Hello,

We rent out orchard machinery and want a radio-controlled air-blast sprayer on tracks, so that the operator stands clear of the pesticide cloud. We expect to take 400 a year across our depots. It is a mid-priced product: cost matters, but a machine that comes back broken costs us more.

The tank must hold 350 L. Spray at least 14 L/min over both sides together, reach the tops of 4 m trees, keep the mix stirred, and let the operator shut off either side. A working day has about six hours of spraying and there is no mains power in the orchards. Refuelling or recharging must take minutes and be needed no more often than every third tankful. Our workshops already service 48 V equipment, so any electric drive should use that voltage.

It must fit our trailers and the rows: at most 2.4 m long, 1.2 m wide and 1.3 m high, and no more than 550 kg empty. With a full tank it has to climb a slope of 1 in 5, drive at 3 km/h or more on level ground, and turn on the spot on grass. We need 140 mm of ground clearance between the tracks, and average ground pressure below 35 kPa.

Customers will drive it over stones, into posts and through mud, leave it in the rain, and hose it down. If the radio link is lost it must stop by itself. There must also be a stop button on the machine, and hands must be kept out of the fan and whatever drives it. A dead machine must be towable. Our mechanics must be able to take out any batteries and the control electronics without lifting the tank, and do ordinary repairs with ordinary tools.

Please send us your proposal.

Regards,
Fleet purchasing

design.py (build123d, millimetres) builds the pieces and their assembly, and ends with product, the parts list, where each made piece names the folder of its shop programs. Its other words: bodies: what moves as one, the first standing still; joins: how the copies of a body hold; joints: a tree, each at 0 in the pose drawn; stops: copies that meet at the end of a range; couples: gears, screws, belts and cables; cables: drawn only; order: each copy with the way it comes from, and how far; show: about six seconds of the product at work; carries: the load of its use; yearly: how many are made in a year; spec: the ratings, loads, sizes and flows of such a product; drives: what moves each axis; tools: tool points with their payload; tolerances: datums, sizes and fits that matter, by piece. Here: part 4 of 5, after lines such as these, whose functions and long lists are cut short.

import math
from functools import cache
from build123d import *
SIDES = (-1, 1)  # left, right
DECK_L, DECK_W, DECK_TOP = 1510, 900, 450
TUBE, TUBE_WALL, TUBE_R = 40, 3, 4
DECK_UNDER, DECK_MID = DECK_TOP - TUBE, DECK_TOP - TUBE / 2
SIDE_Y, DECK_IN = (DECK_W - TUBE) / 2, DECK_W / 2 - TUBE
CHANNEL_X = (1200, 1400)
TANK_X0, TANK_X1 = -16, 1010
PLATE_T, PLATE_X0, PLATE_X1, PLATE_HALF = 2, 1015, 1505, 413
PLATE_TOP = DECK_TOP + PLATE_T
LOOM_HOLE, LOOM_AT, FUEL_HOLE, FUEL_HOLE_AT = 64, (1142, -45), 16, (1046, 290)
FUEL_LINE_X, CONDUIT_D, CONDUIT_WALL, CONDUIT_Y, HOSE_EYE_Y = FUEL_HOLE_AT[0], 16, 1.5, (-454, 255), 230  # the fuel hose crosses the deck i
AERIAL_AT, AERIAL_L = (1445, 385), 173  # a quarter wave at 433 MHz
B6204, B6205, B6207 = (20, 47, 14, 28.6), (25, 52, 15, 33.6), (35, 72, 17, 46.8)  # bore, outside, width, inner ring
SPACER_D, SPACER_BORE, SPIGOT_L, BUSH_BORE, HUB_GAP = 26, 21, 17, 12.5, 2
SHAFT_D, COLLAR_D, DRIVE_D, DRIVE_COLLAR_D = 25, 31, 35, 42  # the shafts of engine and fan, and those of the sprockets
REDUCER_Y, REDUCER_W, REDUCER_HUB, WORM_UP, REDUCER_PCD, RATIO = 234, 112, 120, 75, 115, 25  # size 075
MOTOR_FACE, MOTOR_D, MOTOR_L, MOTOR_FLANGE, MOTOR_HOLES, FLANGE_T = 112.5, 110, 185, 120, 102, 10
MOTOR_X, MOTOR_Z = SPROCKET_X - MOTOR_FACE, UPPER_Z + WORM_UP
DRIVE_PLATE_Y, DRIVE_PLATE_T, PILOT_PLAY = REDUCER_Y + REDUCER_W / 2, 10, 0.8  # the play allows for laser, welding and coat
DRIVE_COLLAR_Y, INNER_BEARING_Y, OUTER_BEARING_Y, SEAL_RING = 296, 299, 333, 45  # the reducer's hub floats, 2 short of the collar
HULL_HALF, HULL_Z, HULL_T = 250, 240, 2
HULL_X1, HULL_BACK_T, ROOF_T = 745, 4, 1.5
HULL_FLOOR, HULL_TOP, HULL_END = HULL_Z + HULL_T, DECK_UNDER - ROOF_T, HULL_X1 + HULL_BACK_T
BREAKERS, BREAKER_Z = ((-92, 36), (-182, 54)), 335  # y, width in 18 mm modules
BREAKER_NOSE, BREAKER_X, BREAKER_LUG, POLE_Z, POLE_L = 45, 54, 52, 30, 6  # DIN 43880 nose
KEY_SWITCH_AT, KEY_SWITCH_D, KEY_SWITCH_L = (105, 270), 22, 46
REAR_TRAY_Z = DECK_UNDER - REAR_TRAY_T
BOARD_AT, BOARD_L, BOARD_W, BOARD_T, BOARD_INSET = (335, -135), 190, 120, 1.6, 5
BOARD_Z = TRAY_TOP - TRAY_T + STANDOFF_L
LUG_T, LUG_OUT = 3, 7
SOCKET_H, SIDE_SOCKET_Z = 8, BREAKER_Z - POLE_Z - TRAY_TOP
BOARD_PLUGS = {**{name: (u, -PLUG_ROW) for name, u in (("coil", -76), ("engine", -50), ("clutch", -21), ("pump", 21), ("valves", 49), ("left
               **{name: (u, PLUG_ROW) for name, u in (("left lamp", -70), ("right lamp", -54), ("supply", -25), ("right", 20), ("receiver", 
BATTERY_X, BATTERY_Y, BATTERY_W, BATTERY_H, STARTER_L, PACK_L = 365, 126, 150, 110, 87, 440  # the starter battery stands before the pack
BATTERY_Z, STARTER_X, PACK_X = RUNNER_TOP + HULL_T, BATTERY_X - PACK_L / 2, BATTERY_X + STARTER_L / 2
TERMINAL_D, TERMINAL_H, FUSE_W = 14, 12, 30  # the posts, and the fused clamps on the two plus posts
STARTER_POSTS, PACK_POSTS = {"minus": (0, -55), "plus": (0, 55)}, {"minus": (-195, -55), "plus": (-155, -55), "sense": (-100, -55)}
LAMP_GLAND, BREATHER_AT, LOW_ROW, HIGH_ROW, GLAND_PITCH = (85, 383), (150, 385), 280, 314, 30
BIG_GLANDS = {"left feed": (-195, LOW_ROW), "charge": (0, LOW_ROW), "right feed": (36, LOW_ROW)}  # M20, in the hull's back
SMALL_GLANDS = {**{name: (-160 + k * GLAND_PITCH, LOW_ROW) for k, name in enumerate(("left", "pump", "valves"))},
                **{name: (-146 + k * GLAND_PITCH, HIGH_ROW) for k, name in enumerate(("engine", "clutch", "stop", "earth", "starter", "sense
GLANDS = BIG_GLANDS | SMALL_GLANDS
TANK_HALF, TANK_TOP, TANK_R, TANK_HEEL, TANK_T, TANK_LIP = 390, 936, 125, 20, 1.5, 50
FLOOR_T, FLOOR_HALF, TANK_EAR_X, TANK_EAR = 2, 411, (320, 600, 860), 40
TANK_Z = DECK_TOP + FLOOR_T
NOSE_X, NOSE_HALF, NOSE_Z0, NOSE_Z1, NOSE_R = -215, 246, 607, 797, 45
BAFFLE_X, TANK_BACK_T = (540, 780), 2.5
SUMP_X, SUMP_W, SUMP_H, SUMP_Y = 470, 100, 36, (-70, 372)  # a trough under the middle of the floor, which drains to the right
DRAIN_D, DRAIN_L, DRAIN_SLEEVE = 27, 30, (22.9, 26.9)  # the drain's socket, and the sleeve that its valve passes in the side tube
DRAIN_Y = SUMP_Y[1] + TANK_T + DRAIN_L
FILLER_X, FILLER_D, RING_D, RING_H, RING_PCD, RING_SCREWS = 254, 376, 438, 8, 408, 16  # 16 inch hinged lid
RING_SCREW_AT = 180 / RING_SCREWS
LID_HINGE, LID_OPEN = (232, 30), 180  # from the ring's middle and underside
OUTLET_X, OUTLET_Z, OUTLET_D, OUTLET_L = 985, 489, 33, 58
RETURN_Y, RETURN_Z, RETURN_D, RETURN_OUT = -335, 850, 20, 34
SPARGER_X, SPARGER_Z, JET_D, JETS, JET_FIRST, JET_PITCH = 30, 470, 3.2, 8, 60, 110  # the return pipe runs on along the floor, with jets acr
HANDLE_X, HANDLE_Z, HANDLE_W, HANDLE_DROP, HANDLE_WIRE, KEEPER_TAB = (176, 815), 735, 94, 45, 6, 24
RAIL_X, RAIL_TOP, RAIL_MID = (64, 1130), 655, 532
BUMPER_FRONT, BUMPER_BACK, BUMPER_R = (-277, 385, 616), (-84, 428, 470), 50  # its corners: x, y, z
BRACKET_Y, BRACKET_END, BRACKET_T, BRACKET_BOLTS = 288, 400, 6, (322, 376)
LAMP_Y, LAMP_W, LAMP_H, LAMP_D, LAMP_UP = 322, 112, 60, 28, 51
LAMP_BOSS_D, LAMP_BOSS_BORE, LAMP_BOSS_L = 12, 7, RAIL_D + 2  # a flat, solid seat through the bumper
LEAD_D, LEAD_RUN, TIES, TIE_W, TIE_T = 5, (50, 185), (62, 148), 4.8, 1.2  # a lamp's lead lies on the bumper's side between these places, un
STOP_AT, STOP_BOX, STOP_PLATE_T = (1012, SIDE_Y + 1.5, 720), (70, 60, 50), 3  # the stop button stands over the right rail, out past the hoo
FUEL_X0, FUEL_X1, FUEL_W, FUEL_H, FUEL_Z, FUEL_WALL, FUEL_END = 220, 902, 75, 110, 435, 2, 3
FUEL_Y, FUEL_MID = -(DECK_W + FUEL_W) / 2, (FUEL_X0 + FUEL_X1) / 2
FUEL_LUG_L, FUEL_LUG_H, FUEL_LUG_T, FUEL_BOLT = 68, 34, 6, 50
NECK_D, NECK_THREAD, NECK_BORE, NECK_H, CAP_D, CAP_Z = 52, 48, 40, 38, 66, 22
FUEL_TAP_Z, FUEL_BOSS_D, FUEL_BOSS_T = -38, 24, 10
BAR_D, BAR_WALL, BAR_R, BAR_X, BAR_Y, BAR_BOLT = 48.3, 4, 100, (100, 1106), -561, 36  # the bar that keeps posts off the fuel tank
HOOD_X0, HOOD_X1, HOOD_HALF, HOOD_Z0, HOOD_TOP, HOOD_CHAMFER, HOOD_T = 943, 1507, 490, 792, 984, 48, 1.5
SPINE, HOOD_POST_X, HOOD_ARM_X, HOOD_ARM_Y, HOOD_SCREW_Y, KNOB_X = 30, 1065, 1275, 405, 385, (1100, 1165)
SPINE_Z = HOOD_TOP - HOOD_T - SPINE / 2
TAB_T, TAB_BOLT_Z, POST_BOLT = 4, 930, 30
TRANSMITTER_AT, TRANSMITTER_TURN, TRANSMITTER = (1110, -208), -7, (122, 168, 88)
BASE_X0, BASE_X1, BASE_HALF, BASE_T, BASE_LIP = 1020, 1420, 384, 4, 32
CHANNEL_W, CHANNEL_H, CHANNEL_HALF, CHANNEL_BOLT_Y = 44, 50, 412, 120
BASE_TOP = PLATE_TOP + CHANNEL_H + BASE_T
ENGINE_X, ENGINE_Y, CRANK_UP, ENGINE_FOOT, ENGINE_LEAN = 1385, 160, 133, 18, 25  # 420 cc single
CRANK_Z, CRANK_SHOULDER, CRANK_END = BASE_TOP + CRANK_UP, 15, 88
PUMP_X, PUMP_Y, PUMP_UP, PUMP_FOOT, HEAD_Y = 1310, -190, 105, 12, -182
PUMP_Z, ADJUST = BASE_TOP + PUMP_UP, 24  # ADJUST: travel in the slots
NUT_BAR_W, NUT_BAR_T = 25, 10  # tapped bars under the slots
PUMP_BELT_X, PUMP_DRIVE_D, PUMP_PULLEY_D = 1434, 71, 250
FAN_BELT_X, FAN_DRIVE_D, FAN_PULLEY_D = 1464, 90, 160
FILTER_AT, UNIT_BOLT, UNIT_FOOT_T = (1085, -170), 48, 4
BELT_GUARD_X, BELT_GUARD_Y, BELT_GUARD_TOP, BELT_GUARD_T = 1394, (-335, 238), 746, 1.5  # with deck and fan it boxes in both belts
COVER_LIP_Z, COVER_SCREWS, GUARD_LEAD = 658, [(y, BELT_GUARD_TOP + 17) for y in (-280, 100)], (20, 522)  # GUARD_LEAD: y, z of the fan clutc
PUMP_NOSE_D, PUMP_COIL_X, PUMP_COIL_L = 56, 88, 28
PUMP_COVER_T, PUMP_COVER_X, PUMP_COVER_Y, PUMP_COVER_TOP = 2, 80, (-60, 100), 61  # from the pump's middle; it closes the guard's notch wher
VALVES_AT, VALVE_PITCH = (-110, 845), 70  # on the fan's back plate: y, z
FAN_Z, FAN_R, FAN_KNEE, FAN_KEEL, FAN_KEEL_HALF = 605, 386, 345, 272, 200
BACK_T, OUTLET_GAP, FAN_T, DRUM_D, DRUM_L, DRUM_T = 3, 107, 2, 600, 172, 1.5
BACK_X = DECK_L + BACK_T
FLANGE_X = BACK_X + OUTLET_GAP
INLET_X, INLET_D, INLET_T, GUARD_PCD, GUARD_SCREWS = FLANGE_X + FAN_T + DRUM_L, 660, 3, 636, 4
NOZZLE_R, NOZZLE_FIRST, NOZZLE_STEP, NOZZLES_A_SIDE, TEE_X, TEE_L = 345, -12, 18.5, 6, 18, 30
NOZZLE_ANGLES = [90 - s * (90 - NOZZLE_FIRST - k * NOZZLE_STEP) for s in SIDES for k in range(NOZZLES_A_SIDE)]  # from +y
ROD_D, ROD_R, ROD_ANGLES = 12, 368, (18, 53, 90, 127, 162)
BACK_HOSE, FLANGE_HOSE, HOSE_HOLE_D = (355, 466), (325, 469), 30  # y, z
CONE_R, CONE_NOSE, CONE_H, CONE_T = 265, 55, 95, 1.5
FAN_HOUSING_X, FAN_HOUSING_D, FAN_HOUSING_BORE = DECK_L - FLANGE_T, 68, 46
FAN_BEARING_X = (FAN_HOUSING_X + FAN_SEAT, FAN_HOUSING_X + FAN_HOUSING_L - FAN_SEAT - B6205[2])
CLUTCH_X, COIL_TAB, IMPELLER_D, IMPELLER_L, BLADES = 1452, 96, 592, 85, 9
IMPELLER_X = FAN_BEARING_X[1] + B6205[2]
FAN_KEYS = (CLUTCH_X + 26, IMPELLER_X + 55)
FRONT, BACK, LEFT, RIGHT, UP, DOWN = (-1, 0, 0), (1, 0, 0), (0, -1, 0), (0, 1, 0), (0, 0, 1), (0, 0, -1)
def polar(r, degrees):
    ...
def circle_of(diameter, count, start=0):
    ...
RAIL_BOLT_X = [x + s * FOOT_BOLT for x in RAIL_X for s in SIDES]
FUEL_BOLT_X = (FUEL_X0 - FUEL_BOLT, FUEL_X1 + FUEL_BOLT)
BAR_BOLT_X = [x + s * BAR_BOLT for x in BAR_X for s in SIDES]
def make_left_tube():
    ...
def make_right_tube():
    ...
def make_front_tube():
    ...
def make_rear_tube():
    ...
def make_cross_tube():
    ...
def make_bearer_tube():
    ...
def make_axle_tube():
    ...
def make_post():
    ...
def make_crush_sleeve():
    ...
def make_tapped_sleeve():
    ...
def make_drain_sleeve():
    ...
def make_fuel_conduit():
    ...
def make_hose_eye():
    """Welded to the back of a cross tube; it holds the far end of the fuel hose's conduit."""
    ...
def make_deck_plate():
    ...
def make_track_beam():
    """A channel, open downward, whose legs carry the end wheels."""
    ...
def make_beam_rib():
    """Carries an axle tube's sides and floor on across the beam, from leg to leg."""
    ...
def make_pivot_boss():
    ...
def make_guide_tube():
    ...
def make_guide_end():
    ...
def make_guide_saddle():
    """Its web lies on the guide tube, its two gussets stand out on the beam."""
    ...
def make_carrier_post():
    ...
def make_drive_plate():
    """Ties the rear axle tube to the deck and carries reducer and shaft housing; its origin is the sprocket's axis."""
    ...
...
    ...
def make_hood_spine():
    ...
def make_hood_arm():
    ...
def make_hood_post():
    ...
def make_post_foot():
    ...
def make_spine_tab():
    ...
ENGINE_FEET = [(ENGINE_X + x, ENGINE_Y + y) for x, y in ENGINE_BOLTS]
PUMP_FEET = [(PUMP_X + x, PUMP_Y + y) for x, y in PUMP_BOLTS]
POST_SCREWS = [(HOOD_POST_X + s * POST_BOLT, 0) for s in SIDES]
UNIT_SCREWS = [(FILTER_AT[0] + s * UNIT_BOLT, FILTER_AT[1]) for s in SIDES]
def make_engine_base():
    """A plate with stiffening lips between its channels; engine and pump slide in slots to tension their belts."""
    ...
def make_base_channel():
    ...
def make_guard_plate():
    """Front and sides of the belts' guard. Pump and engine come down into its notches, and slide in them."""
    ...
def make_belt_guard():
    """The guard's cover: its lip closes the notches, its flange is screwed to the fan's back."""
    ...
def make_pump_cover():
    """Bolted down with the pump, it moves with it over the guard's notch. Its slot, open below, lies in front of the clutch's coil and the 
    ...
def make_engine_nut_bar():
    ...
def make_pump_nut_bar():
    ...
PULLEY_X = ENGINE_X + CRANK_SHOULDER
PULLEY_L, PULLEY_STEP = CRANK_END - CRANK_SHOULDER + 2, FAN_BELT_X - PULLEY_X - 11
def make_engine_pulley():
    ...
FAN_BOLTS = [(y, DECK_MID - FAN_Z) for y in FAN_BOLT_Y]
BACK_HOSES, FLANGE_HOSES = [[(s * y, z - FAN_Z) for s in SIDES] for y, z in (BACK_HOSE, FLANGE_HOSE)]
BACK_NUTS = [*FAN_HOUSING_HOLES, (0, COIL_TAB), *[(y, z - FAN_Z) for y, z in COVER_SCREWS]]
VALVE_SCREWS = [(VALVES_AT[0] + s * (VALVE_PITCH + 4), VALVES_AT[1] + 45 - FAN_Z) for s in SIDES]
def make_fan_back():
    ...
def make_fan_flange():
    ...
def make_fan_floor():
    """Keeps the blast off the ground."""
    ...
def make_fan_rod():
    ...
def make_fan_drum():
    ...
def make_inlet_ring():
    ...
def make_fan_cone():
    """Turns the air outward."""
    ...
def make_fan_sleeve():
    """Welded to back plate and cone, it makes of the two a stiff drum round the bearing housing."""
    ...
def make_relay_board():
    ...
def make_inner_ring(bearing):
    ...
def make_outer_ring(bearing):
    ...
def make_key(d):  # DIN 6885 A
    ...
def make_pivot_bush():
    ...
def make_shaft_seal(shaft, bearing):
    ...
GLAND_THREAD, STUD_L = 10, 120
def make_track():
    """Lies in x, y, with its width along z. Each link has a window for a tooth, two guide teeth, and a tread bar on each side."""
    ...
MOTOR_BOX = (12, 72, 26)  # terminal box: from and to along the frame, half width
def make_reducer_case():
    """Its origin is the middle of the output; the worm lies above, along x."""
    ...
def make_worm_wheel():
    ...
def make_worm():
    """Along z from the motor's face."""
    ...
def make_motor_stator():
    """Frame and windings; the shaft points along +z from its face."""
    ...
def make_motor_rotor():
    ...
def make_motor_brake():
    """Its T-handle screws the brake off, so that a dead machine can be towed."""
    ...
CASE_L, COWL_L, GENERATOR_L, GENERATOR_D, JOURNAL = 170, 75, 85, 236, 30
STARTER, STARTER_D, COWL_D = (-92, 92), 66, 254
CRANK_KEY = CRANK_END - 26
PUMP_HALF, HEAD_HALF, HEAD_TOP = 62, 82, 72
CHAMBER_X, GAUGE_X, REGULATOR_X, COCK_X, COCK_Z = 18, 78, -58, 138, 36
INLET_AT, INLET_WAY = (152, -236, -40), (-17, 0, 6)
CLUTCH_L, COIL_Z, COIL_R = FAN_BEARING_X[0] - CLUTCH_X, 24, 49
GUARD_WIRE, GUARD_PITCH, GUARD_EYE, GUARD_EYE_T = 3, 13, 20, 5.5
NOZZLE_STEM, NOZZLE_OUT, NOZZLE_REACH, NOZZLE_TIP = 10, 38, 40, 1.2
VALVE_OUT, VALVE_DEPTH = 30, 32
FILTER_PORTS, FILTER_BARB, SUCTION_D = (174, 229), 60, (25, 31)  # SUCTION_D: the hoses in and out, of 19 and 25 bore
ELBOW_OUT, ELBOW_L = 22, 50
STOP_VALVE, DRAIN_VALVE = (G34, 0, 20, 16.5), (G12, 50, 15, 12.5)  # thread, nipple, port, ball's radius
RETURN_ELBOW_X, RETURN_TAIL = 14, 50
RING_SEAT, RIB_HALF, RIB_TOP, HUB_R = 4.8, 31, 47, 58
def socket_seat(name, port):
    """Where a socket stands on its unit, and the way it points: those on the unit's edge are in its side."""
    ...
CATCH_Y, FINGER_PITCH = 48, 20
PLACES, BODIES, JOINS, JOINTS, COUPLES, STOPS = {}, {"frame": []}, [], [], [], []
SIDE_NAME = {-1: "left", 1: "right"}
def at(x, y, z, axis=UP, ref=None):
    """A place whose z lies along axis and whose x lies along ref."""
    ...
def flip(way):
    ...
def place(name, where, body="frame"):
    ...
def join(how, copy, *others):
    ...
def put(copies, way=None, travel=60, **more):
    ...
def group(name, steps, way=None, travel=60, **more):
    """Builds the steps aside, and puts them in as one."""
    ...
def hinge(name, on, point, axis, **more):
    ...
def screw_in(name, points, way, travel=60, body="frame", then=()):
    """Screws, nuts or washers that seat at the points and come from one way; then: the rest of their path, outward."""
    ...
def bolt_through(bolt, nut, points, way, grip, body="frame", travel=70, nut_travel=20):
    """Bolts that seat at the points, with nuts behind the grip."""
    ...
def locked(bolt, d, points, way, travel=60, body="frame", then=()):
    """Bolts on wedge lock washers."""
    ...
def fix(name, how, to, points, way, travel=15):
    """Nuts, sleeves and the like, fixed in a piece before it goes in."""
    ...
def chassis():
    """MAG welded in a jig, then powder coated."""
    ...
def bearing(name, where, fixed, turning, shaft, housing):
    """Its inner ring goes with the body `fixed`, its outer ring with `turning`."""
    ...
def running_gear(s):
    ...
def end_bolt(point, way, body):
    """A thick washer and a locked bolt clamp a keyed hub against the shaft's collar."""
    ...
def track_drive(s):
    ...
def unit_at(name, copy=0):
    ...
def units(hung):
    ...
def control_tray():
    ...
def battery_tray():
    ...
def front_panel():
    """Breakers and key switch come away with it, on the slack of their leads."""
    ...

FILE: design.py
def electrics():
    x, z = LAMP_GLAND
    steps = [put(place("Deck grommet", Pos(*LOOM_AT, PLATE_TOP)), UP, 20), put(place("Fuel grommet", Pos(*FUEL_HOLE_AT, PLATE_TOP)), UP, 20),
             *[fix("Conduit bush", "press", "Fuel conduit-1", [(FUEL_LINE_X, y, DECK_MID)], (0, s, 0)) for s, y in zip(SIDES, CONDUIT_Y)],
             *bolt_through("Aerial", "Gland nut M16", [(*AERIAL_AT, PLATE_TOP)], UP, PLATE_T, nut_travel=70),
             *[screw_in(name, [(HULL_END, *p) for p in places], BACK, 60, then=[(0, 0, -400)])
               for name, places in (("Gland M20", BIG_GLANDS.values()), ("Gland M16", SMALL_GLANDS.values()), ("Breather", [BREATHER_AT]))]]
    for s in SIDES:
        steps += [screw_in("Gland M16", [(x, s * HULL_HALF, z)], (0, s, 0), 15),
                  put(place("Gland nut M16", at(x, s * (HULL_HALF - HULL_T), z, (0, -s, 0))), path=[(0, -s * 60, 0), (-2 * x, 0, 0)])]
    return [*steps, put(units(hung=True), DOWN, 260), screw_in("Unit screw", [(x, y, REAR_TRAY_Z - LUG_T) for x, y in REAR_SCREWS], DOWN, 260), *control_tray(), *battery_tray(), *front_panel()]

def power_pack():
    """Engine, pump and filter are bolted to their base on the bench."""
    base, channels = place("Engine base", Pos(0, 0, BASE_TOP)), [place("Base channel", Pos(x, 0, PLATE_TOP)) for x in CHANNEL_X]
    guard = place("Guard plate", Pos())
    join("weld", base, *channels, guard)
    engine, pump = Pos(ENGINE_X, ENGINE_Y, CRANK_Z), Pos(PUMP_X, PUMP_Y, PUMP_Z)
    on_crank = lambda x: at(x, ENGINE_Y, CRANK_Z, BACK)
    on_head = lambda x, z=HEAD_TOP: pump * Pos(x, HEAD_Y, z)
    hinge("crank", "frame", (ENGINE_X, ENGINE_Y, CRANK_Z), BACK)
    hinge("pump", "frame", (PUMP_X, PUMP_Y, PUMP_Z), BACK)
    under = BASE_TOP - BASE_T
    steps = [put(base), fix("Clinch nut M6", "press", base, [(x, y, under) for x, y in UNIT_SCREWS], DOWN), fix("Weld nut", "weld", base, [(x, y, under) for x, y in POST_SCREWS], DOWN),
             put(channels, DOWN), *[fix("Weld nut", "weld", channel, [(x, s * CHANNEL_BOLT_Y, PLATE_TOP + BASE_T) for s in SIDES], UP) for x, channel in zip(CHANNEL_X, channels)],
             *[put([place(name, Pos(x, y, under - NUT_BAR_T)) for x, y in feet[:2]], DOWN) for name, feet in (("Engine nut bar", ENGINE_FEET), ("Pump nut bar", PUMP_FEET))],
             put(guard, UP), screw_in("Guard grommet", [(BELT_GUARD_X, *GUARD_LEAD)], FRONT, 20),
             put([place("Base grommet", Pos(*LOOM_AT, BASE_TOP)), place("Hose grommet", Pos(*FUEL_HOLE_AT, BASE_TOP))], UP, 20),
             put(place("Suction filter", Pos(*FILTER_AT, BASE_TOP)), UP),
             screw_in("Screw M6x16", [(x, y, BASE_TOP + UNIT_FOOT_T) for x, y in UNIT_SCREWS], UP, 240),
             put([*[place(name, engine) for name in ("Engine block", "Engine cowl", "Muffler", "Generator stator")],
                  place("Generator rotor", engine, "crank"), place("Crankshaft", on_crank(ENGINE_X), "crank")], UP, 150),
             *[step for s in SIDES for step in locked("Engine bolt", 10, [(x, y, BASE_TOP + ENGINE_FOOT) for x, y in ENGINE_FEET if s * (y - ENGINE_Y) > 0], UP, 40, then=[(0, s * 250, 0)])],
             put(place("Key", on_crank(ENGINE_X + CRANK_KEY), "crank"), RIGHT), put(place("Engine pulley", on_crank(PULLEY_X), "crank"), BACK, 90),
             *end_bolt((PULLEY_X + PULLEY_L, ENGINE_Y, CRANK_Z), BACK, "crank"),
             put([place("Pump case", pump), place("Pump crank", at(PUMP_X, PUMP_Y, PUMP_Z, BACK), "pump"), place("Pump head", pump),
                  place("Air chamber", on_head(CHAMBER_X)), place("Regulator", on_head(REGULATOR_X)), place("Gauge", on_head(GAUGE_X)),
                  place("Cock lever", on_head(HEAD_HALF + 33, COCK_Z + 22 / math.sqrt(3))), place("Pump clutch", at(PUMP_X + PUMP_COIL_X, PUMP_Y, PUMP_Z, BACK))], UP, 280),
             put(place("Pump cover", pump), UP, 180),
             *locked("Pump bolt", 8, [(x, y, BASE_TOP + PUMP_FOOT + PUMP_COVER_T * ((x, y) == PUMP_FEET[-1])) for x, y in PUMP_FEET], UP, 35),
             put(place("Pump belt", at(PUMP_BELT_X, 0, 0, BACK)), in_place="wound")]
    COUPLES.append({"follows": "pump", "drive": "crank", "between": ["Pump crank-1", "Engine pulley-1"], "belt": "Pump belt-1"})
    return [*group("power pack", steps, UP), *locked("Deck bolt", 8, [(x, s * CHANNEL_BOLT_Y, DECK_UNDER) for x in CHANNEL_X for s in SIDES], DOWN)]


def fan_unit():
    on_axis = lambda x: at(x, 0, FAN_Z, BACK)
    spots = lambda x, points: [(x, y, FAN_Z + z) for y, z in points]
    hinge("fan", "frame", (DECK_L, 0, FAN_Z), BACK)
    back, cone, floor = place("Fan back", on_axis(DECK_L)), place("Fan cone", at(BACK_X + CONE_H, 0, FAN_Z, FRONT)), place("Fan floor", on_axis(BACK_X))
    rods = [place("Fan rod", at(*p, BACK)) for p in spots(BACK_X, [polar(ROD_R, a) for a in ROD_ANGLES])]
    flange, drum, inlet = place("Fan flange", on_axis(FLANGE_X)), place("Fan drum", on_axis(FLANGE_X + FAN_T)), place("Inlet ring", on_axis(INLET_X))
    sleeve = place("Fan sleeve", on_axis(BACK_X))
    join("weld", back, sleeve, cone, floor, *rods)
    join("weld", sleeve, cone)
    guard = place("Outlet guard", at(FLANGE_X, 0, FAN_Z, FRONT))
    join("weld", flange, floor, *rods, drum, guard)
    join("weld", drum, inlet)
    steps = [put(back), fix("Clinch nut M6", "press", back, spots(BACK_X, BACK_NUTS), BACK), put(sleeve, BACK), put([cone, floor, *rods], BACK, 110),
             *group("fan flange", [put(flange), put(guard, FRONT)], BACK), put(drum, BACK), put(inlet, BACK)]
    steps += [screw_in("Back grommet", spots(BACK_X, BACK_HOSES), BACK, 15), screw_in("Flange grommet", spots(FLANGE_X + FAN_T, FLANGE_HOSES), BACK, 15)]
    housing, eyes = place("Fan housing", on_axis(FAN_HOUSING_X)), circle_of(GUARD_PCD, GUARD_SCREWS)
    shaft = place("Fan shaft", on_axis(FAN_SHAFT[0][1]), "fan")
    bearings = [put(bearing("Shaft bearing", on_axis(x), "fan", "frame", shaft, housing), way, 130) for x, way in zip(FAN_BEARING_X, (FRONT, BACK))]
    unit = [put(housing), put(shaft, BACK, 300), *bearings, put([place("Key", on_axis(x), "fan") for x in FAN_KEYS], RIGHT)]
    steps += [*group("fan shaft", unit, FRONT, 240), screw_in("Screw M6x20", spots(FAN_HOUSING_X, FAN_HOUSING_HOLES), FRONT),
              put([place("Clutch pulley", on_axis(CLUTCH_X), "fan"), place("Clutch coil", on_axis(CLUTCH_X))], FRONT), *end_bolt((CLUTCH_X, 0, FAN_Z), FRONT, "fan"),
              screw_in("Screw M6x12", spots(DECK_L - LUG_T, [(0, COIL_TAB)]), FRONT),
              put(place("Impeller", on_axis(IMPELLER_X), "fan"), BACK, 170), *end_bolt((IMPELLER_X + IMPELLER_L, 0, FAN_Z), BACK, "fan"),
              put(place("Fan guard", on_axis(INLET_X + INLET_T)), BACK),
              screw_in("Screw M6x20", spots(INLET_X + INLET_T + GUARD_EYE_T, eyes), BACK),
              *[put(place("Nut M6", at(INLET_X, y, FAN_Z + z, FRONT)), path=[(-20, 0, 0), (0, y / 3, z / 3)]) for y, z in eyes],
              put(place("Section valves", Pos(DECK_L, *VALVES_AT)), FRONT), screw_in("Screw M6x16", spots(DECK_L - LUG_T, VALVE_SCREWS), FRONT),
              put([place("Nut M6", at(*p, BACK)) for p in spots(BACK_X, VALVE_SCREWS)], path=[(15, 0, 0), (0, 0, 160)])]
    tees = []
    for k, a in enumerate(NOZZLE_ANGLES):
        radial, (seat,) = (0, *polar(1, a)), spots(FLANGE_X, [polar(NOZZLE_R, a)])
        where = at(*seat, BACK, radial)
        steps.append(put([place("Nozzle", where), place("Nozzle cap", where * at(NOZZLE_REACH, 0, -NOZZLE_OUT, BACK))], path=[(-15, 0, 0), (0, *polar(80, a))]))
        last = k % NOZZLES_A_SIDE == NOZZLES_A_SIDE - 1
        tees.append(place("Nozzle elbow" if last else "Nozzle tee", where * Pos(0, 0, FAN_T) * Rot(Z=180 * (last and a < 90))))
    COUPLES.append({"follows": "fan", "drive": "crank", "between": ["Clutch pulley-1", "Engine pulley-1"], "belt": "Fan belt-1"})
    bolts = [put([place("Deck bolt", at(*p, BACK)) for p in spots(BACK_X, FAN_BOLTS) if s * p[1] > 0], path=[(60, 0, 0), (0, s * 260, 0)]) for s in SIDES]
    nuts = [screw_in("Nut M8", spots(DECK_L - TUBE, [(y, z)]), FRONT, 20, then=[(0, 0, -32), (0, math.copysign(200, y), 0)] if abs(y) > DRIVE_PLATE_Y else [(0, -y / 2, 0), (0, 0, -400)])
            for y, z in FAN_BOLTS]
    return [*group("fan unit", [*steps, put(tees, BACK, 20)], BACK, 100), *bolts, *nuts,
            put(place("Fan belt", at(FAN_BELT_X, 0, 0, BACK)), in_place="wound"), put(place("Belt guard", Pos()), RIGHT, 700),
            screw_in("Screw M6x12", [(DECK_L - BELT_GUARD_T, y, z) for y, z in COVER_SCREWS], FRONT)]


BALL_AT = (OUTLET_X, -TANK_HALF - OUTLET_L - ELBOW_OUT, OUTLET_Z)


def valve(name, body, ball, seat, way, union, size):
    """An angle valve, screwed into the socket whose mouth is at seat."""
    middle = tuple(Vector(seat) + Vector(way) * (size[1] + ELBOW_OUT))
    parts = [place(body, at(*seat, way, union)), place(ball, at(*middle, way, union), name)]
    hinge(name, "frame", middle, way, range=[0, 90], holds_by=parts)
    return put(parts, way, size[1] + 30)


def tank():
    across = lambda x: at(x, 0, TANK_Z, BACK)
    shell, nose, floor = place("Tank shell", Pos(0, 0, TANK_Z)), place("Tank nose", Pos(0, 0, TANK_Z)), place("Tank floor", Pos(0, 0, DECK_TOP))
    face, back, baffles = place("Nose face", across(NOSE_X + TANK_T / 2)), place("Tank back", across(TANK_X1 - TANK_BACK_T)), [place("Baffle", across(x)) for x in BAFFLE_X]
    outlet, pipe_ = place("Outlet pipe", at(OUTLET_X, -TANK_HALF, OUTLET_Z, LEFT)), place("Return pipe", Pos(TANK_X1, RETURN_Y, RETURN_Z))
    dip, cap, sump = place("Dip tube", Pos()), place("Pipe cap", at(SPARGER_X, RETURN_Y, SPARGER_Z, FRONT)), place("Sump", Pos(SUMP_X, SUMP_Y[0], DECK_TOP))
    ends = [place("Sump end", at(SUMP_X, SUMP_Y[0], DECK_TOP, LEFT)), place("Sump outlet", at(SUMP_X, SUMP_Y[1] + TANK_T, DECK_TOP, LEFT))]
    join("weld", shell, *baffles, nose, floor, back, outlet, dip)
    join("weld", floor, sump, *ends)
    join("weld", floor, *baffles)  # fillets, laid through the open ends: the baffles carry the floor between the deck's cross tubes
    join("weld", sump, *ends)
    join("weld", nose, face, floor)
    join("weld", back, floor)
    join("weld", pipe_, back, cap, *baffles)
    join("weld", dip, *baffles)
    under = [put(floor), put(sump, DOWN), put(ends, DOWN), fix("Drain socket", "weld", ends[1], [(SUMP_X, DRAIN_Y - DRAIN_L, DECK_MID)], RIGHT, 80)]
    steps = [put(shell), put(baffles[0], FRONT, 600), put(baffles[1], BACK, 260), put(pipe_, BACK, TANK_L), put(cap, FRONT), put(dip, BACK, 560), *group("tank floor", under, DOWN),
             *group("nose", [put(nose), put(face, BACK, 230)], FRONT), put(back, BACK), put(outlet, LEFT)]
    for s in SIDES:
        for x, end in zip(HANDLE_X, ("front", "rear")):
            name, point = f"{SIDE_NAME[s]} {end} handle", (x, s * (TANK_HALF + KEEPER_OUT), HANDLE_Z)
            where = at(*point, UP, (s, 0, 0))
            hinge(name, "frame", point, (s, 0, 0), range=[0, 180], slack=True)
            keeper = place("Handle keeper", where)
            join("weld", keeper, shell)
            steps += group(name, [put(keeper), put(place("Handle", where, name), (0, -s, 0), 20)], (0, s, 0))
    filler, (x, z) = Pos(FILLER_X, 0, TANK_TOP), LID_HINGE
    hinge("lid", "frame", (FILLER_X + x, 0, TANK_TOP + z), RIGHT, range=[0, LID_OPEN], holds_by="hand")
    STOPS.append({"joint": "lid", "at": LID_OPEN, "between": ["Lid-1", shell]})
    ring_, pin = place("Lid ring", filler), place("Hinge pin", filler * at(x, -45, z, RIGHT))
    join("press", pin, ring_)  # by the pin's grooves, which are left off
    steps += [put(place("Ring gasket", filler), UP), put(ring_, UP), screw_in("Ring screw", [(FILLER_X + u, v, TANK_TOP + RING_SEAT) for u, v in circle_of(RING_PCD, RING_SCREWS, RING_SCREW_AT)], UP),
              put(place("Strainer", filler), UP, 260), put([place("Lid", filler, "lid"), place("Lid arm", filler, "lid")], UP), put(pin, LEFT, 100),
              valve("stop valve", "Stop valve", "Valve ball", (OUTLET_X, -TANK_HALF - OUTLET_L, OUTLET_Z), LEFT, BACK, STOP_VALVE),
              put(elbow := place("Return elbow", Pos(TANK_X1 + RETURN_OUT, RETURN_Y, RETURN_Z)), BACK, 30)]
    join("crimp", elbow, pipe_)
    join("rests", "Strainer-1", ring_)
    return [*group("tank", steps, UP, 600), screw_in("Bolt M8x20", [(x, s * SIDE_Y, TANK_Z) for x in TANK_EAR_X for s in SIDES], UP),
            valve("drain valve", "Drain valve", "Drain ball", (SUMP_X, DRAIN_Y, DECK_MID), RIGHT, DOWN, DRAIN_VALVE)]


def fuel_tank():
    tube, neck = place("Fuel tube", Pos(FUEL_X0 + FUEL_END, FUEL_Y, FUEL_Z)), place("Fuel neck", top := Pos(FUEL_MID, FUEL_Y, FUEL_Z + FUEL_H / 2))
    ends = [place("Fuel front", at(FUEL_X0, FUEL_Y, FUEL_Z, BACK)), place("Fuel back", at(FUEL_X1 - FUEL_END, FUEL_Y, FUEL_Z, BACK))]
    lugs = [place("Fuel lug", at(x, -(DECK_W + FUEL_LUG_T) / 2, DECK_MID, LEFT, way)) for x, way in ((FUEL_X0, FRONT), (FUEL_X1, BACK))]
    join("weld", tube, neck, *ends)
    steps = [put(tube), put(neck, UP)]
    for end, lug, way in zip(ends, lugs, (FRONT, BACK)):
        join("weld", end, lug)
        steps += [put(end, way), put(lug, way)]
    steps += [fix("Fuel boss", "weld", ends[1], [(FUEL_X1, FUEL_Y, FUEL_Z + FUEL_TAP_Z)], BACK), screw_in("Fuel tap", [(FUEL_X1 + FUEL_BOSS_T, FUEL_Y, FUEL_Z + FUEL_TAP_Z)], BACK),
              put([place("Fuel cap", top * Pos(0, 0, CAP_Z)), place("Fuel gauge", top * Pos(0, 0, NECK_H + 12))], UP)]
    bar, feet = place("Fuel bar", Pos()), [place("Bar foot", at(x, -DECK_W / 2, DECK_MID, LEFT)) for x in BAR_X]
    join("weld", bar, *feet)
    return [*group("fuel tank", steps, LEFT), *bolt_through("Long bolt", "Nut M8", [(x, -DECK_W / 2 - FUEL_LUG_T, DECK_MID) for x in FUEL_BOLT_X], LEFT, FUEL_LUG_T + TUBE),
            *group("fuel bar", [put(bar), put(feet, RIGHT)], LEFT),  # its bolts come from inside the deck, as its bends stand before the holes; they get there over the track
            screw_in("Long bolt", [(x, -DECK_IN, DECK_MID) for x in BAR_BOLT_X], RIGHT, 70, then=[(0, 0, -42), (0, -300, 0)]),
            screw_in("Nut M8", [(x, BAR_SEAT, DECK_MID) for x in BAR_BOLT_X], LEFT, 16)]


def rails():
    steps = []
    for s in SIDES:
        y = s * SIDE_Y
        rail, bar, feet = place("Rail", Pos(RAIL_X[0], y, RAIL_Z)), place("Rail bar", Pos(RAIL_X[0], y, RAIL_MID)), [place("Rail foot", Pos(x, y, DECK_TOP)) for x in RAIL_X]
        join("weld", rail, bar, *feet)
        unit = [put(rail), put(bar, DOWN, 100), put(feet, DOWN)]
        if s > 0:
            (stop_x, stop_y, stop_z), plate = STOP_AT, place("Stop plate", at(*STOP_AT, LEFT))
            join("weld", rail, plate)
            unit += [put(plate, UP), put([place("Stop box", at(*STOP_AT, RIGHT)), place("Stop button", at(stop_x, stop_y + STOP_BOX[2], stop_z, RIGHT))], RIGHT),
                     *bolt_through("Screw M6x16", "Nut M6", [(stop_x + t * UNIT_BOLT, stop_y + UNIT_FOOT_T, stop_z) for t in SIDES], RIGHT, UNIT_FOOT_T + STOP_PLATE_T)]
        steps += [*group(f"{SIDE_NAME[s]} rail", unit, path=[(0, 0, 60), (0, s * 200, 0)]), screw_in("Bolt M8x20", [(x, y, RAIL_Z) for x in RAIL_BOLT_X], UP, 40)]
    return steps


def bumper():
    tube, brackets = place("Bumper", Pos()), [place("Left bracket", Pos()), place("Right bracket", Pos())]
    join("weld", tube, *brackets)
    unit = [put(tube), put(brackets, BACK, 120)]
    for s in SIDES:
        seat = (BUMPER_FRONT[0], s * LAMP_Y, BUMPER_FRONT[2] + LAMP_BOSS_L / 2)
        under = [(*seat[:2], seat[2] - LAMP_BOSS_L)]
        unit += [fix("Lamp boss", "weld", tube, under, UP, 40), put([place(name, Pos(seat)) for name in ("Lamp body", "Lamp lens", "Lamp bracket")], UP), screw_in("Nut M6", under, DOWN)]
        on_side = lambda v: (v.X, s * v.Y, v.Z)
        ties = [place("Cable tie", at(*on_side(along_bumper(u)), on_side(BUMPER_WAY), on_side(LEAD_OFF))) for u in TIES]
        join("tie", tube, *ties)
        unit.append(put(ties, in_place="tied"))
    return [*group("bumper", unit, FRONT, 150), *bolt_through("Long bolt", "Nut M8", [(-BRACKET_T, s * y, DECK_MID) for s in SIDES for y in BRACKET_BOLTS], FRONT, BRACKET_T + TUBE, travel=62)]


def hood():
    spine, post, foot = place("Hood spine", Pos(SPINE_X0, 0, SPINE_Z)), place("Hood post", at(HOOD_POST_X, 0, BASE_TOP + TAB_T, BACK, UP)), place("Post foot", Pos(HOOD_POST_X, 0, BASE_TOP))
    arms, tab = [place("Hood arm", at(HOOD_ARM_X, s * SPINE / 2, SPINE_Z, UP, (0, s, 0))) for s in SIDES], place("Spine tab", at(DECK_L - TAB_T, 0, SPINE_Z, BACK))
    join("weld", spine, post, tab, *arms)
    join("weld", post, foot)
    shell = place("Hood", Pos())
    cheeks = [place("Hood cheek", at(x, 0, 0, (s, 0, 0), (0, s, 0))) for x in (HOOD_X0 + HOOD_T / 2, HOOD_X1 - HOOD_T / 2) for s in SIDES]
    join("weld", shell, *cheeks)
    sender = Pos(*TRANSMITTER_AT, HOOD_TOP) * Rot(Z=TRANSMITTER_TURN)
    length, _, high = TRANSMITTER
    parts = [place("Transmitter", sender), place("Sticks", sender), place("Transmitter stop", sender * Pos(30, -40, high + 15)),
             *[place("Catch", sender * Pos(-length / 2 - 7, s * CATCH_Y, high)) for s in SIDES]]
    join("rests", parts[0], shell)
    nuts = [fix("Rivet nut", "crimp", tube, [(x, y, HOOD_TOP - HOOD_T) for x, y in points], UP, 25) for tube, points in ((spine, HOOD_KNOBS), (arms[0], HOOD_SCREWS[:1]), (arms[1], HOOD_SCREWS[1:]))]
    return [*group("hood frame", [put(spine), put([post, *arms], DOWN), put(foot, DOWN), put(tab, BACK), *nuts], UP, 520),
            put([place("Short bolt", Pos(x, y, BASE_TOP + TAB_T)) for x, y in POST_SCREWS], path=[(0, 0, 30), (0, -60, 0), (0, 0, 480)]),
            *bolt_through("Tab bolt", "Nut M8", [(BACK_X, 0, TAB_BOLT_Z)], BACK, BACK_T + TAB_T, travel=30),
            *group("hood", [put(shell), put(cheeks, DOWN, 200)], UP, 240), screw_in("Hood screw", [(x, y, HOOD_TOP) for x, y in HOOD_SCREWS], UP),
            screw_in("Hood knob", [(x, y, HOOD_TOP) for x, y in HOOD_KNOBS], UP), put(parts, UP)]


ORDER = [*chassis(), *[step for s in SIDES for step in running_gear(s) + track_drive(s)], *electrics(), *power_pack(), *fan_unit(), *fuel_tank(), *bumper(), *tank(), *rails(), *hood()]


# ---------------------------------------------------------------- cables and hoses

RED, DARK, RED_HOSE, BLUE_HOSE = "#b3201c rubber", "black rubber", "#d9454b plastic", "#12389a plastic"
BEND = 3.4  # bend radius in diameters
STARTER_Z, TERMINAL_Z = 402, BATTERY_Z + BATTERY_H + 7  # the heights of the runs in the hull
LANE_X, DROP_X, GLAND_IN, GLAND_OUT = 500, 570, HULL_X1 - 55, HULL_END + 45  # behind the control tray each cable takes its gland's lane, and drops to its row
RISERS = {"engine": (0, -24), "clutch": (-12, -17), "stop": (-21, -9), "earth": (-4, -2), "starter": (4, 7), "generator": (-12, 18), "pump": (14, -14), "valves": (20, 8)}  # in the loom hole


def through(d, finish, points):
    return {"d": d, "finish": finish, "through": [["frame", [round(v, 2) for v in p], [round(v, 4) for v in way]] for p, way in points]}


def cable(d, finish, *corners):
    """Runs straight between its corners; a corner's fourth number is its own bend radius."""
    corners = [tuple(c) for c in corners]
    points = [Vector(c[:3]) for c in corners]
    ways = [(b - a).normalized() for a, b in zip(points, points[1:])]
    path = [(points[0], ways[0])]
    for corner, p, a, b in zip(corners[1:], points[1:], ways, ways[1:]):
        back = (corner[3] if len(corner) > 3 else BEND * d) * math.tan(math.radians(a.get_angle(b) / 2))
        path += [(p - a * back, a), (p + b * back, b)]
    return through(d, finish, [*path, (points[-1], ways[-1])])


def hose(d, finish, first, points, last):
    """Hangs in a smooth curve through its points, from one way to another."""
    points = [Vector(p) for p in points]
    chords = [(b - a).normalized() for a, b in zip(points, points[1:])]
    return through(d, finish, zip(points, [Vector(way).normalized() for way in (first, *[a + b for a, b in zip(chords, chords[1:])], last)]))


def socket(name, port, z=None, copy=0):
    """A unit's socket, and the corner at z over or under it."""
    seat, way = socket_seat(name, port)
    x, y, mouth = (unit_at(name, copy) * Pos(seat + way * SOCKET_H)).position
    return [(x, y, mouth)] + [(x, y, z)] * (z is not None)


def plug(name, z):
    u, v = BOARD_PLUGS[name]
    return [(BOARD_AT[0] + u, BOARD_AT[1] + v, height) for height in (BOARD_Z + BOARD_T, z)]


def pole(kind, s, up, x):
    """The left or right, upper or lower terminal of the control (0) or main (1) breaker, and the corner at x behind it."""
    y, width = BREAKERS[kind]
    return [(u, y + s * width / 4, BREAKER_Z + up * POLE_Z) for u in (BREAKER_X + POLE_L, x)]


def terminal(x, posts, name, way):
    """The side or top of a battery's post, or of the fused clamp on its plus post."""
    u, v = posts[name]
    reach = BATTERY_Z + BATTERY_H + TERMINAL_H - TERMINAL_Z if way == UP else (FUSE_W if name == "plus" else TERMINAL_D) / 2
    return tuple(Vector(x + u, BATTERY_Y + v, TERMINAL_Z) + Vector(way) * reach)


def gland(name, z=None, out=GLAND_OUT):
    """Along its lane at the height z, if it has one, and through its gland."""
    y, row = GLANDS[name]
    return [(LANE_X, y, z), (DROP_X, y, z)] * (z is not None) + [(GLAND_IN, y, row), (out, y, row)]


def riser(name, z0, z1):
    """Up the loom hole."""
    return [(*(a + b for a, b in zip(LOOM_AT, RISERS[name])), z) for z in (z0, z1)]


def to_bay(name, z, top):
    return gland(name, z) + riser(name, GLANDS[name][1], top)


def traction_cables():
    cables = []
    for finish, name, s in ((RED, "plus", -1), (DARK, "minus", 1)):
        post, (stud,) = terminal(PACK_X, PACK_POSTS, name, LEFT), socket("Contactor", name)
        cables += [cable(10, finish, *pole(1, s, 1, post[0]), post), cable(10, finish, *pole(1, s, -1, stud[0]), stud)]
    (left,), (charge,), (right,) = (socket("Contactor", port) for port in ("left", "charge", "right"))
    z, sense = left[2], terminal(PACK_X, PACK_POSTS, "sense", UP)
    cables += [cable(13, DARK, left, (left[0], -226, z), (LANE_X, -226, z), (GLAND_IN - 50, *GLANDS["left feed"]), *socket("Motor controller", "feed", LOW_ROW, 0)[::-1]),
               cable(13, DARK, right, (LANE_X - 50, right[1], z), (DROP_X, 30, LOW_ROW), *gland("right feed", out=GLAND_OUT + 22), *socket("Motor controller", "feed", LOW_ROW, 1)[::-1]),
               cable(13, DARK, charge, (LANE_X, charge[1], z), (GLAND_IN - 50, *GLANDS["charge"]), *socket("Charge regulator", "out", LOW_ROW)[::-1]),
               cable(4, DARK, sense, (*sense[:2], 391), *gland("sense", 391)[:-1], *socket("Charge regulator", "sense", HIGH_ROW)[::-1]),
               cable(6, DARK, *socket("Contactor", "converter", 352), *socket("Converter", "in", 352)[::-1])]
    up = riser("generator", LOW_ROW, CRANK_Z)
    cables.append(cable(13, DARK, *socket("Charge regulator", "generator", LOW_ROW), *up, (up[1][0], ENGINE_Y - GENERATOR_D / 2, CRANK_Z)))
    box_x = MOTOR_X - MOTOR_L + MOTOR_BOX[0]
    for k, s in enumerate(SIDES):
        side, y = SIDE_NAME[s], s * (REDUCER_Y - MOTOR_D / 2 - 11)
        inside = gland(side, 300, 850) if s < 0 else [(LANE_X, 38, 335), (GLAND_IN - 45, 38, 335), *gland(side, out=850)]
        cables += [cable(15, DARK, *socket("Motor controller", "motor", 250, k), (box_x + 30, y, 250), (box_x + 30, y, MOTOR_Z - MOTOR_BOX[2])),
                   cable(7, DARK, *socket("Motor controller", "hall", 305, k), (box_x - 70, y, 305), (box_x - 25, y, MOTOR_Z), (box_x, y, MOTOR_Z)),
                   cable(5, DARK, *plug(side, inside[0][2]), *inside, *socket("Motor controller", "signal", GLANDS[side][1], k)[::-1])]
    return cables


def control_cables():
    post = lambda name, way: terminal(STARTER_X, STARTER_POSTS, name, way)
    start_x, start_y, start_z = ENGINE_X - CASE_L + 40, ENGINE_Y + STARTER[0] - STARTER_D / 2, CRANK_Z + STARTER[1]
    earth, starter = to_bay("earth", STARTER_Z, 545), to_bay("starter", STARTER_Z, start_z)
    plus, minus, behind = post("plus", UP), post("minus", UP), STARTER_X + 42
    cables = [cable(8, RED, plus, (*plus[:2], STARTER_Z, 25), *starter, (1180, 0, start_z), (start_x, 0, start_z), (start_x, start_y, start_z)),
              cable(8, DARK, minus, (*minus[:2], STARTER_Z, 25), *earth, (1290, earth[-1][1], 545), (1290, ENGINE_Y - 85, 545)),
              cable(4, RED, *pole(0, 1, 1, 88), (88, plus[1], TERMINAL_Z), post("plus", FRONT)),
              cable(4, DARK, *pole(0, -1, 1, STARTER_X), post("minus", LEFT)),
              cable(4, RED, *socket("Converter", "plus", 345), (behind + 10, 10, 345), (behind + 10, 38, TERMINAL_Z + 5), (behind + 10, plus[1], TERMINAL_Z + 5), post("plus", BACK)),
              cable(4, DARK, *socket("Converter", "minus", 338), (behind - 5, 0, 338), (behind - 5, 30, TERMINAL_Z), (behind - 5, minus[1], TERMINAL_Z), post("minus", BACK))]
    key_y, key_z = KEY_SWITCH_AT
    supply, low = plug("supply", 340), BREAKER_Z - POLE_Z
    cables += [cable(4, RED, *pole(0, 1, -1, 76), (76, 60, low), (76, key_y - 5, key_z), (KEY_SWITCH_L, key_y - 5, key_z)),
               cable(4, RED, (KEY_SWITCH_L, key_y + 5, key_z), (86, key_y + 5, key_z), (86, key_y + 5, 340), (86, supply[0][1] + 10, 340), (supply[0][0] - 30, supply[0][1] + 10, 340), *supply[::-1]),
               cable(4, DARK, *pole(0, -1, -1, 100), (100, -101, 334), (supply[0][0] - 20, -101, 334), *[(x + 6, y, z) for x, y, z in plug("supply", 334)[::-1]]),
               cable(4, DARK, *plug("receiver", 315), *socket("Receiver", "serial", 315)[::-1]),
               cable(4, DARK, *plug("coil", 348), *socket("Contactor", "coil", 348)[::-1])]
    engine, clutch, pump, valves, stop = [[*plug(name, z), *to_bay(name, z, top)] for name, z, top in (
        ("engine", 350, CRANK_Z), ("clutch", 338, 530), ("pump", 326, 600), ("valves", 314, VALVES_AT[1] + 80), ("stop", 324, 560))]
    aerial_y, valve_y, coil_z, stop_y = GLANDS["aerial"][0], VALVES_AT[0] + VALVE_PITCH / 2, PUMP_Z + 38, STOP_AT[1] + 25
    cables += [cable(5, DARK, (*AERIAL_AT, PLATE_TOP - GLAND_THREAD), (*AERIAL_AT, 422), (AERIAL_AT[0], aerial_y, 422), (AERIAL_AT[0], aerial_y, 385), (1200, aerial_y, 385),
                     (1050, aerial_y, HIGH_ROW), *gland("aerial")[::-1], (LANE_X, 26, 322), *socket("Receiver", "aerial", 322)[::-1]),
               cable(7, DARK, *engine, (1195, -69, CRANK_Z), (1195, ENGINE_Y - COWL_D / 2, CRANK_Z)),
               cable(6, DARK, *clutch, (1140, -105, 530), (1215, -85, GUARD_LEAD[1]), (1350, *GUARD_LEAD), (1430, *GUARD_LEAD), (1445, 0, 480),
                     (CLUTCH_X + 38, 0, 480), (CLUTCH_X + 38, 0, FAN_Z - COIL_R)),
               cable(6, DARK, *pump, (1375, -90, 600), (1375, -110, coil_z + 10), (1375, PUMP_Y, coil_z), (PUMP_X + PUMP_COIL_X, PUMP_Y, coil_z)),
               cable(7, DARK, *valves, (1380, valve_y, valves[-1][2]), (DECK_L - 60, valve_y, valves[-1][2])),
               cable(6, DARK, *stop, (1028, -54, 560), (1028, 340, 560), (1085, 400, STOP_AT[2]), (1085, stop_y, STOP_AT[2]), (STOP_AT[0] + STOP_BOX[0] / 2, stop_y, STOP_AT[2]))]
    for s in SIDES:
        (x, _, z), (gland_x, gland_z) = BUMPER_FRONT, LAMP_GLAND
        outside = [(x + LAMP_D - 22, LAMP_Y + 40, z + 46), (x + 34, LAMP_Y + 40, z + 46), *[along_bumper(u) + LEAD_OFF for u in LEAD_RUN], (-104, 340, 504), (-100, 272, 504),
                   (-16, 272, 420), (-16, 272, gland_z), (40, 295, gland_z), (gland_x, 295, gland_z)]
        inside = plug(f"{SIDE_NAME[s]} lamp", gland_z)[::-1]
        cables.append(cable(LEAD_D, DARK, *[(x, s * y, z) for x, y, z in outside], (gland_x, inside[0][1] + s * 40, gland_z), *inside))
    return cables

def hoses():
    """Tank, stop valve, filter, pump, section valves, nozzles; what the regulator spills goes back to the tank.

    The ferrules and clips on the hoses' ends, and the tape on pipe threads, are left off
    """
    barb, (inlet, outlet) = FILTER_AT[1] - FILTER_BARB, [BASE_TOP + port for port in FILTER_PORTS]
    pump = Vector(PUMP_X, PUMP_Y, PUMP_Z)
    suction, cock, spill = pump + INLET_AT, pump + (COCK_X, HEAD_Y, COCK_Z), pump + (REGULATOR_X - 55, HEAD_Y, COCK_Z + 8)
    tail_x, manifold_x, foot_z = TANK_X1 + RETURN_OUT + RETURN_ELBOW_X, DECK_L - VALVE_DEPTH, BACK_HOSE[1]
    tap_z, (fuel_x, fuel_y) = FUEL_Z + FUEL_TAP_Z, FUEL_HOLE_AT
    cables = [hose(SUCTION_D[0], RED_HOSE, BACK, [(OUTLET_X + ELBOW_L, *BALL_AT[1:]), (1064, -463, 491), (1131, -398, 507), (1209, -399, 533), (1229, -419, 585), (1199, -425, 635), (1100, -390, 662),
                                                  (1084, -290, 684), (FILTER_AT[0], barb, inlet)], RIGHT),
              hose(SUCTION_D[1], RED_HOSE, LEFT, [(FILTER_AT[0], barb, outlet), (1125, -325, 720), (1215, -405, 684), (1330, -423, 632), suction], flip(INLET_WAY)),
              hose(18, RED_HOSE, FRONT, [spill, (1125, -372, 672), (1070, -355, 728), (tail_x, RETURN_Y, RETURN_Z - RETURN_TAIL)], UP),
              hose(13, BLUE_HOSE, BACK, [cock, (1496, -392, 630), (1522, -428, 570), (1495, -430, 520), (1430, -392, 520), (1385, -335, 545), (1383, -315, 620), (1383, -315, 740),
                                          (1420, -290, 815), (manifold_x, VALVES_AT[0] - 85, VALVES_AT[1])], RIGHT),
              cable(8, DARK, (FUEL_X1 + FUEL_BOSS_T + 36, FUEL_Y, tap_z), (fuel_x - 50, FUEL_Y, tap_z), (fuel_x, FUEL_Y, DECK_MID), (fuel_x, fuel_y, DECK_MID, 24.5), (fuel_x, fuel_y, 700),
                    (1080, ENGINE_Y + 197, 790), (ENGINE_X - 232, ENGINE_Y + 197, 790))]
    for s, angles in zip(SIDES, (NOZZLE_ANGLES[:NOZZLES_A_SIDE], NOZZLE_ANGLES[NOZZLES_A_SIDE:])):
        tees = [(Vector(FLANGE_X + FAN_T + TEE_X, *polar(NOZZLE_R, a)) + (0, 0, FAN_Z), Vector(0, *polar(s, a + 90))) for a in angles]
        cables += [through(14, DARK, [(a + up * TEE_L, up), (b - on * TEE_L, on)]) for (a, up), (b, on) in zip(tees, tees[1:])]
        (first, up), y = tees[0], VALVES_AT[0] + s * VALVE_PITCH / 2
        over, corner = BELT_GUARD_TOP + 24, first - up * (TEE_L + 41)
        cables.append(cable(13, BLUE_HOSE, (manifold_x, y, VALVES_AT[1] - VALVE_OUT), (manifold_x, y, over), (1462, s * 352, over), (1462, s * 352, foot_z), (1530, s * BACK_HOSE[0], foot_z),
                            corner - (60, 0, 0), (*corner, 40), tuple(first - up * TEE_L)))
    return cables


# Supply rails
#   48 V, 90 A, 150 A for 30 s: LiFePO4 pack (25 mm2), 150 A terminal fuse, 125 A main breaker, contactor; from its 80 A fuses 2 x 10 mm2 to each
#     motor controller. The engine's generator (3 x 10 mm2) feeds the contactor's battery side through the regulator (60 A, 80 A fuse). Over its sense
#     lead the pack's BMS holds the charge to 15 A and 57 V, and stops it when a cell is full, over 45 C or under 0 C.
#   12 V, 20 A: starter battery, charged through its 25 A fuse by the converter from 48 V (2.5 mm2); control breaker, key switch, relay board.
#   5 V, 0.2 A: the relay board's regulator, for its controller and the receiver, whose aerial stands outside the steel hull.
# Loads and inputs; each output of the board has a blade fuse before its relay
#   Track motors, 43 A and 73 A peak: motor controllers, 3 x 10 mm2. Hall sensors and brakes: the same controllers, 7 x 0.5 mm2.
#   Motor controllers' speed, direction and enable: relay board, 4 x 0.25 mm2. Receiver: the board's serial input, 3 x 0.25 mm2.
#   Starter, 80 A: starter battery and its 125 A fuse, two leads of 16 mm2. Its solenoid, 3 A: K2, 5 A fuse. The magneto's kill lead: K3, which
#     earths it whenever the relay is off; with the oil switch 4 x 1 mm2.
#   Contactor coil, 0.6 A: K1, 2 A fuse. Fan clutch, 3.8 A: K4, 5 A fuse. Pump clutch, 3.8 A: K8, 5 A fuse; 2 x 1 mm2 each. Lamps, 1.5 A each: K7, 5 A fuse.
#   Section valves, 1 A each, which close by themselves: K5, K6, 3 A fuse; with their manifold's pressure switch 4 x 1 mm2. The board drops the pump's
#     clutch after 5 s under 0.3 MPa, so that the pump doesn't run dry.
#   Stop button, normally closed, 2 x 1 mm2, behind the 1 A fuse F1: feeds the coils of all relays but the lamps', so that it drops the contactor, and with
#     it the motors and their spring brakes, earths the magneto, and shuts off fan, pump and spray. The board drops the same relays when the radio is lost.
CABLES = [*traction_cables(), *control_cables(), *hoses()]


def copies(name, piece):
    return [where * piece for where in PLACES[name]]


if __name__ == "__main__":
    assembly = Compound(children=[
        *copies("Left tube", make_left_tube()),  # Left tube
        *copies("Right tube", make_right_tube()),  # Right tube
        *copies("Front tube", make_front_tube()),  # Front tube
        *copies("Rear tube", make_rear_tube()),  # Rear tube
        *copies("Cross tube", make_cross_tube()),  # Cross tube
        *copies("Bearer tube", make_bearer_tube()),  # Bearer tube
        *copies("Axle tube", make_axle_tube()),  # Axle tube
        *copies("Post", make_post()),  # Post
        *copies("Crush sleeve", make_crush_sleeve()),  # Crush sleeve
        *copies("Tapped sleeve", make_tapped_sleeve()),  # Tapped sleeve
        *copies("Drain sleeve", make_drain_sleeve()),  # Drain sleeve
        *copies("Fuel conduit", make_fuel_conduit()),  # Fuel conduit
        *copies("Hose eye", make_hose_eye()),  # Hose eye
        *copies("Deck plate", make_deck_plate()),  # Deck plate
        *copies("Hull pan", make_hull_pan()),  # Hull pan
        *copies("Hull roof", make_hull_roof()),  # Hull roof
        *copies("Hull back", make_hull_back()),  # Hull back
        *copies("Hull frame", make_hull_frame()),  # Hull frame
        *copies("Tow lug", make_tow_lug()),  # Tow lug
        *copies("Front tray", make_front_tray()),  # Front tray
        *copies("Rear tray", make_rear_tray()),  # Rear tray
        *copies("Battery tray", make_battery_tray()),  # Battery tray
        *copies("Tray runner", make_tray_runner()),  # Tray runner
        *copies("Battery strap", make_battery_strap()),  # Battery strap
        *copies("Front panel", make_front_panel()),  # Front panel
        *copies("Drive plate", make_drive_plate()),  # Drive plate
        *copies("Track beam", make_track_beam()),  # Track beam
        *copies("Beam rib", make_beam_rib()),  # Beam rib
        *copies("Pivot boss", make_pivot_boss()),  # Pivot boss
        *copies("Guide tube", make_guide_tube()),  # Guide tube
        *copies("Guide end", make_guide_end()),  # Guide end
        *copies("Guide saddle", make_guide_saddle()),  # Guide saddle
        *copies("Carrier post", make_carrier_post()),  # Carrier post
        *copies("Road hub", make_wheel_hub()),  # Road hub
        *copies("Road disc", make_wheel_disc()),  # Road disc
        *copies("End hub", make_wheel_hub()),  # End hub
        *copies("End disc", make_wheel_disc()),  # End disc
        *copies("Idler", make_idler()),  # Idler
        *copies("End bush", make_end_bush()),  # End bush
        *copies("Bogie bush", make_bogie_bush()),  # Bogie bush
        *copies("Wheel spacer", make_wheel_spacer()),  # Wheel spacer
        *copies("Idler spacer", make_idler_spacer()),  # Idler spacer
        *copies("Pivot sleeve", make_pivot_sleeve()),  # Pivot sleeve
        *copies("Rocker", make_rocker()),  # Rocker
        *copies("Fork back", make_fork_back()),  # Fork back
        *copies("Fork cheek", make_fork_cheek()),  # Fork cheek
        *copies("Slide bar", make_slide_bar()),  # Slide bar
        *copies("Drive housing", make_drive_housing()),  # Drive housing
        *copies("Drive shaft", make_drive_shaft()),  # Drive shaft
        *copies("Seal sleeve", make_seal_sleeve()),  # Seal sleeve
        *copies("Drive spacer", make_drive_spacer()),  # Drive spacer
        *copies("Sprocket hub", make_sprocket_hub()),  # Sprocket hub
        *copies("Sprocket", make_sprocket()),  # Sprocket
        *copies("End washer", make_end_washer()),  # End washer
        *copies("Engine base", make_engine_base()),  # Engine base
        *copies("Base channel", make_base_channel()),  # Base channel
        *copies("Guard plate", make_guard_plate()),  # Guard plate
        *copies("Belt guard", make_belt_guard()),  # Belt guard
        *copies("Pump cover", make_pump_cover()),  # Pump cover
        *copies("Engine nut bar", make_engine_nut_bar()),  # Engine nut bar
        *copies("Pump nut bar", make_pump_nut_bar()),  # Pump nut bar
        *copies("Engine pulley", make_engine_pulley()),  # Engine pulley
        *copies("Fan back", make_fan_back()),  # Fan back
        *copies("Fan cone", make_fan_cone()),  # Fan cone
        *copies("Fan sleeve", make_fan_sleeve()),  # Fan sleeve
        *copies("Fan floor", make_fan_floor()),  # Fan floor
        *copies("Fan rod", make_fan_rod()),  # Fan rod
        *copies("Fan flange", make_fan_flange()),  # Fan flange
        *copies("Fan drum", make_fan_drum()),  # Fan drum
        *copies("Inlet ring", make_inlet_ring()),  # Inlet ring
        *copies("Fan housing", make_fan_housing()),  # Fan housing
        *copies("Fan shaft", make_fan_shaft()),  # Fan shaft
        *copies("Tank shell", make_tank_shell()),  # Tank shell
        *copies("Tank nose", make_tank_nose()),  # Tank nose
        *copies("Nose face", make_nose_face()),  # Nose face
        *copies("Tank floor", make_tank_floor()),  # Tank floor
        *copies("Sump", make_sump()),  # Sump
        *copies("Sump end", make_sump_end()),  # Sump end
        *copies("Sump outlet", make_sump_outlet()),  # Sump outlet
        *copies("Drain socket", make_drain_socket()),  # Drain socket
        *copies("Tank back", make_tank_back()),  # Tank back
        *copies("Baffle", make_baffle()),  # Baffle
        *copies("Outlet pipe", make_outlet_pipe()),  # Outlet pipe
        *copies("Return pipe", make_return_pipe()),  # Return pipe
        *copies("Pipe cap", make_pipe_cap()),  # Pipe cap
        *copies("Dip tube", make_dip_tube()),  # Dip tube
        *copies("Handle keeper", make_handle_keeper()),  # Handle keeper
        *copies("Handle", make_handle()),  # Handle
        *copies("Fuel tube", make_fuel_tube()),  # Fuel tube
        *copies("Fuel front", make_fuel_front()),  # Fuel front
        *copies("Fuel back", make_fuel_back()),  # Fuel back
        *copies("Fuel boss", make_fuel_boss()),  # Fuel boss
        *copies("Fuel lug", make_fuel_lug()),  # Fuel lug
        *copies("Fuel neck", make_fuel_neck()),  # Fuel neck
        *copies("Fuel bar", make_fuel_bar()),  # Fuel bar
        *copies("Bar foot", make_bar_foot()),  # Bar foot
        *copies("Rail", make_rail()),  # Rail
        *copies("Rail bar", make_rail_bar()),  # Rail bar
        *copies("Rail foot", make_rail_foot()),  # Rail foot
        *copies("Stop plate", make_stop_plate()),  # Stop plate
        *copies("Bumper", make_bumper()),  # Bumper
        *copies("Lamp boss", make_lamp_boss()),  # Lamp boss
        *copies("Left bracket", make_left_bracket()),  # Left bracket
        *copies("Right bracket", make_right_bracket()),  # Right bracket
        *copies("Hood spine", make_hood_spine()),  # Hood spine
        *copies("Hood post", make_hood_post()),  # Hood post
        *copies("Hood arm", make_hood_arm()),  # Hood arm
        *copies("Post foot", make_post_foot()),  # Post foot
        *copies("Spine tab", make_spine_tab()),  # Spine tab
        *copies("Hood", make_hood()),  # Hood
        *copies("Hood cheek", make_hood_cheek()),  # Hood cheek
        *copies("Relay board", make_relay_board()),  # Relay board
        *copies("Wheel bearing inner", make_inner_ring(B6204)),  # Wheel bearing inner
        *copies("Wheel bearing outer", make_outer_ring(B6204)),  # Wheel bearing outer
        *copies("Shaft bearing inner", make_inner_ring(B6205)),  # Shaft bearing inner
        *copies("Shaft bearing outer", make_outer_ring(B6205)),  # Shaft bearing outer
        *copies("Drive bearing inner", make_inner_ring(B6207)),  # Drive bearing inner
        *copies("Drive bearing outer", make_outer_ring(B6207)),  # Drive bearing outer
        *copies("Pivot bush", make_pivot_bush()),  # Pivot bush
        *copies("Shaft seal", make_shaft_seal(SEAL_RING, B6207)),  # Shaft seal
        *copies("Wheel seal", make_shaft_seal(SPACER_D, B6204)),  # Wheel seal
        *copies("Key", make_key(SHAFT_D)),  # Key
        *copies("Drive key", make_key(DRIVE_D)),  # Drive key
        *copies("Track", make_track()),  # Track
        *copies("Reducer case", make_reducer_case()),  # Reducer case
        *copies("Worm", make_worm()),  # Worm
        *copies("Worm wheel", make_worm_wheel()),  # Worm wheel
        *copies("Motor stator", make_motor_stator()),  # Motor stator
        *copies("Motor rotor", make_motor_rotor()),  # Motor rotor
        *copies("Motor brake", make_motor_brake()),  # Motor brake
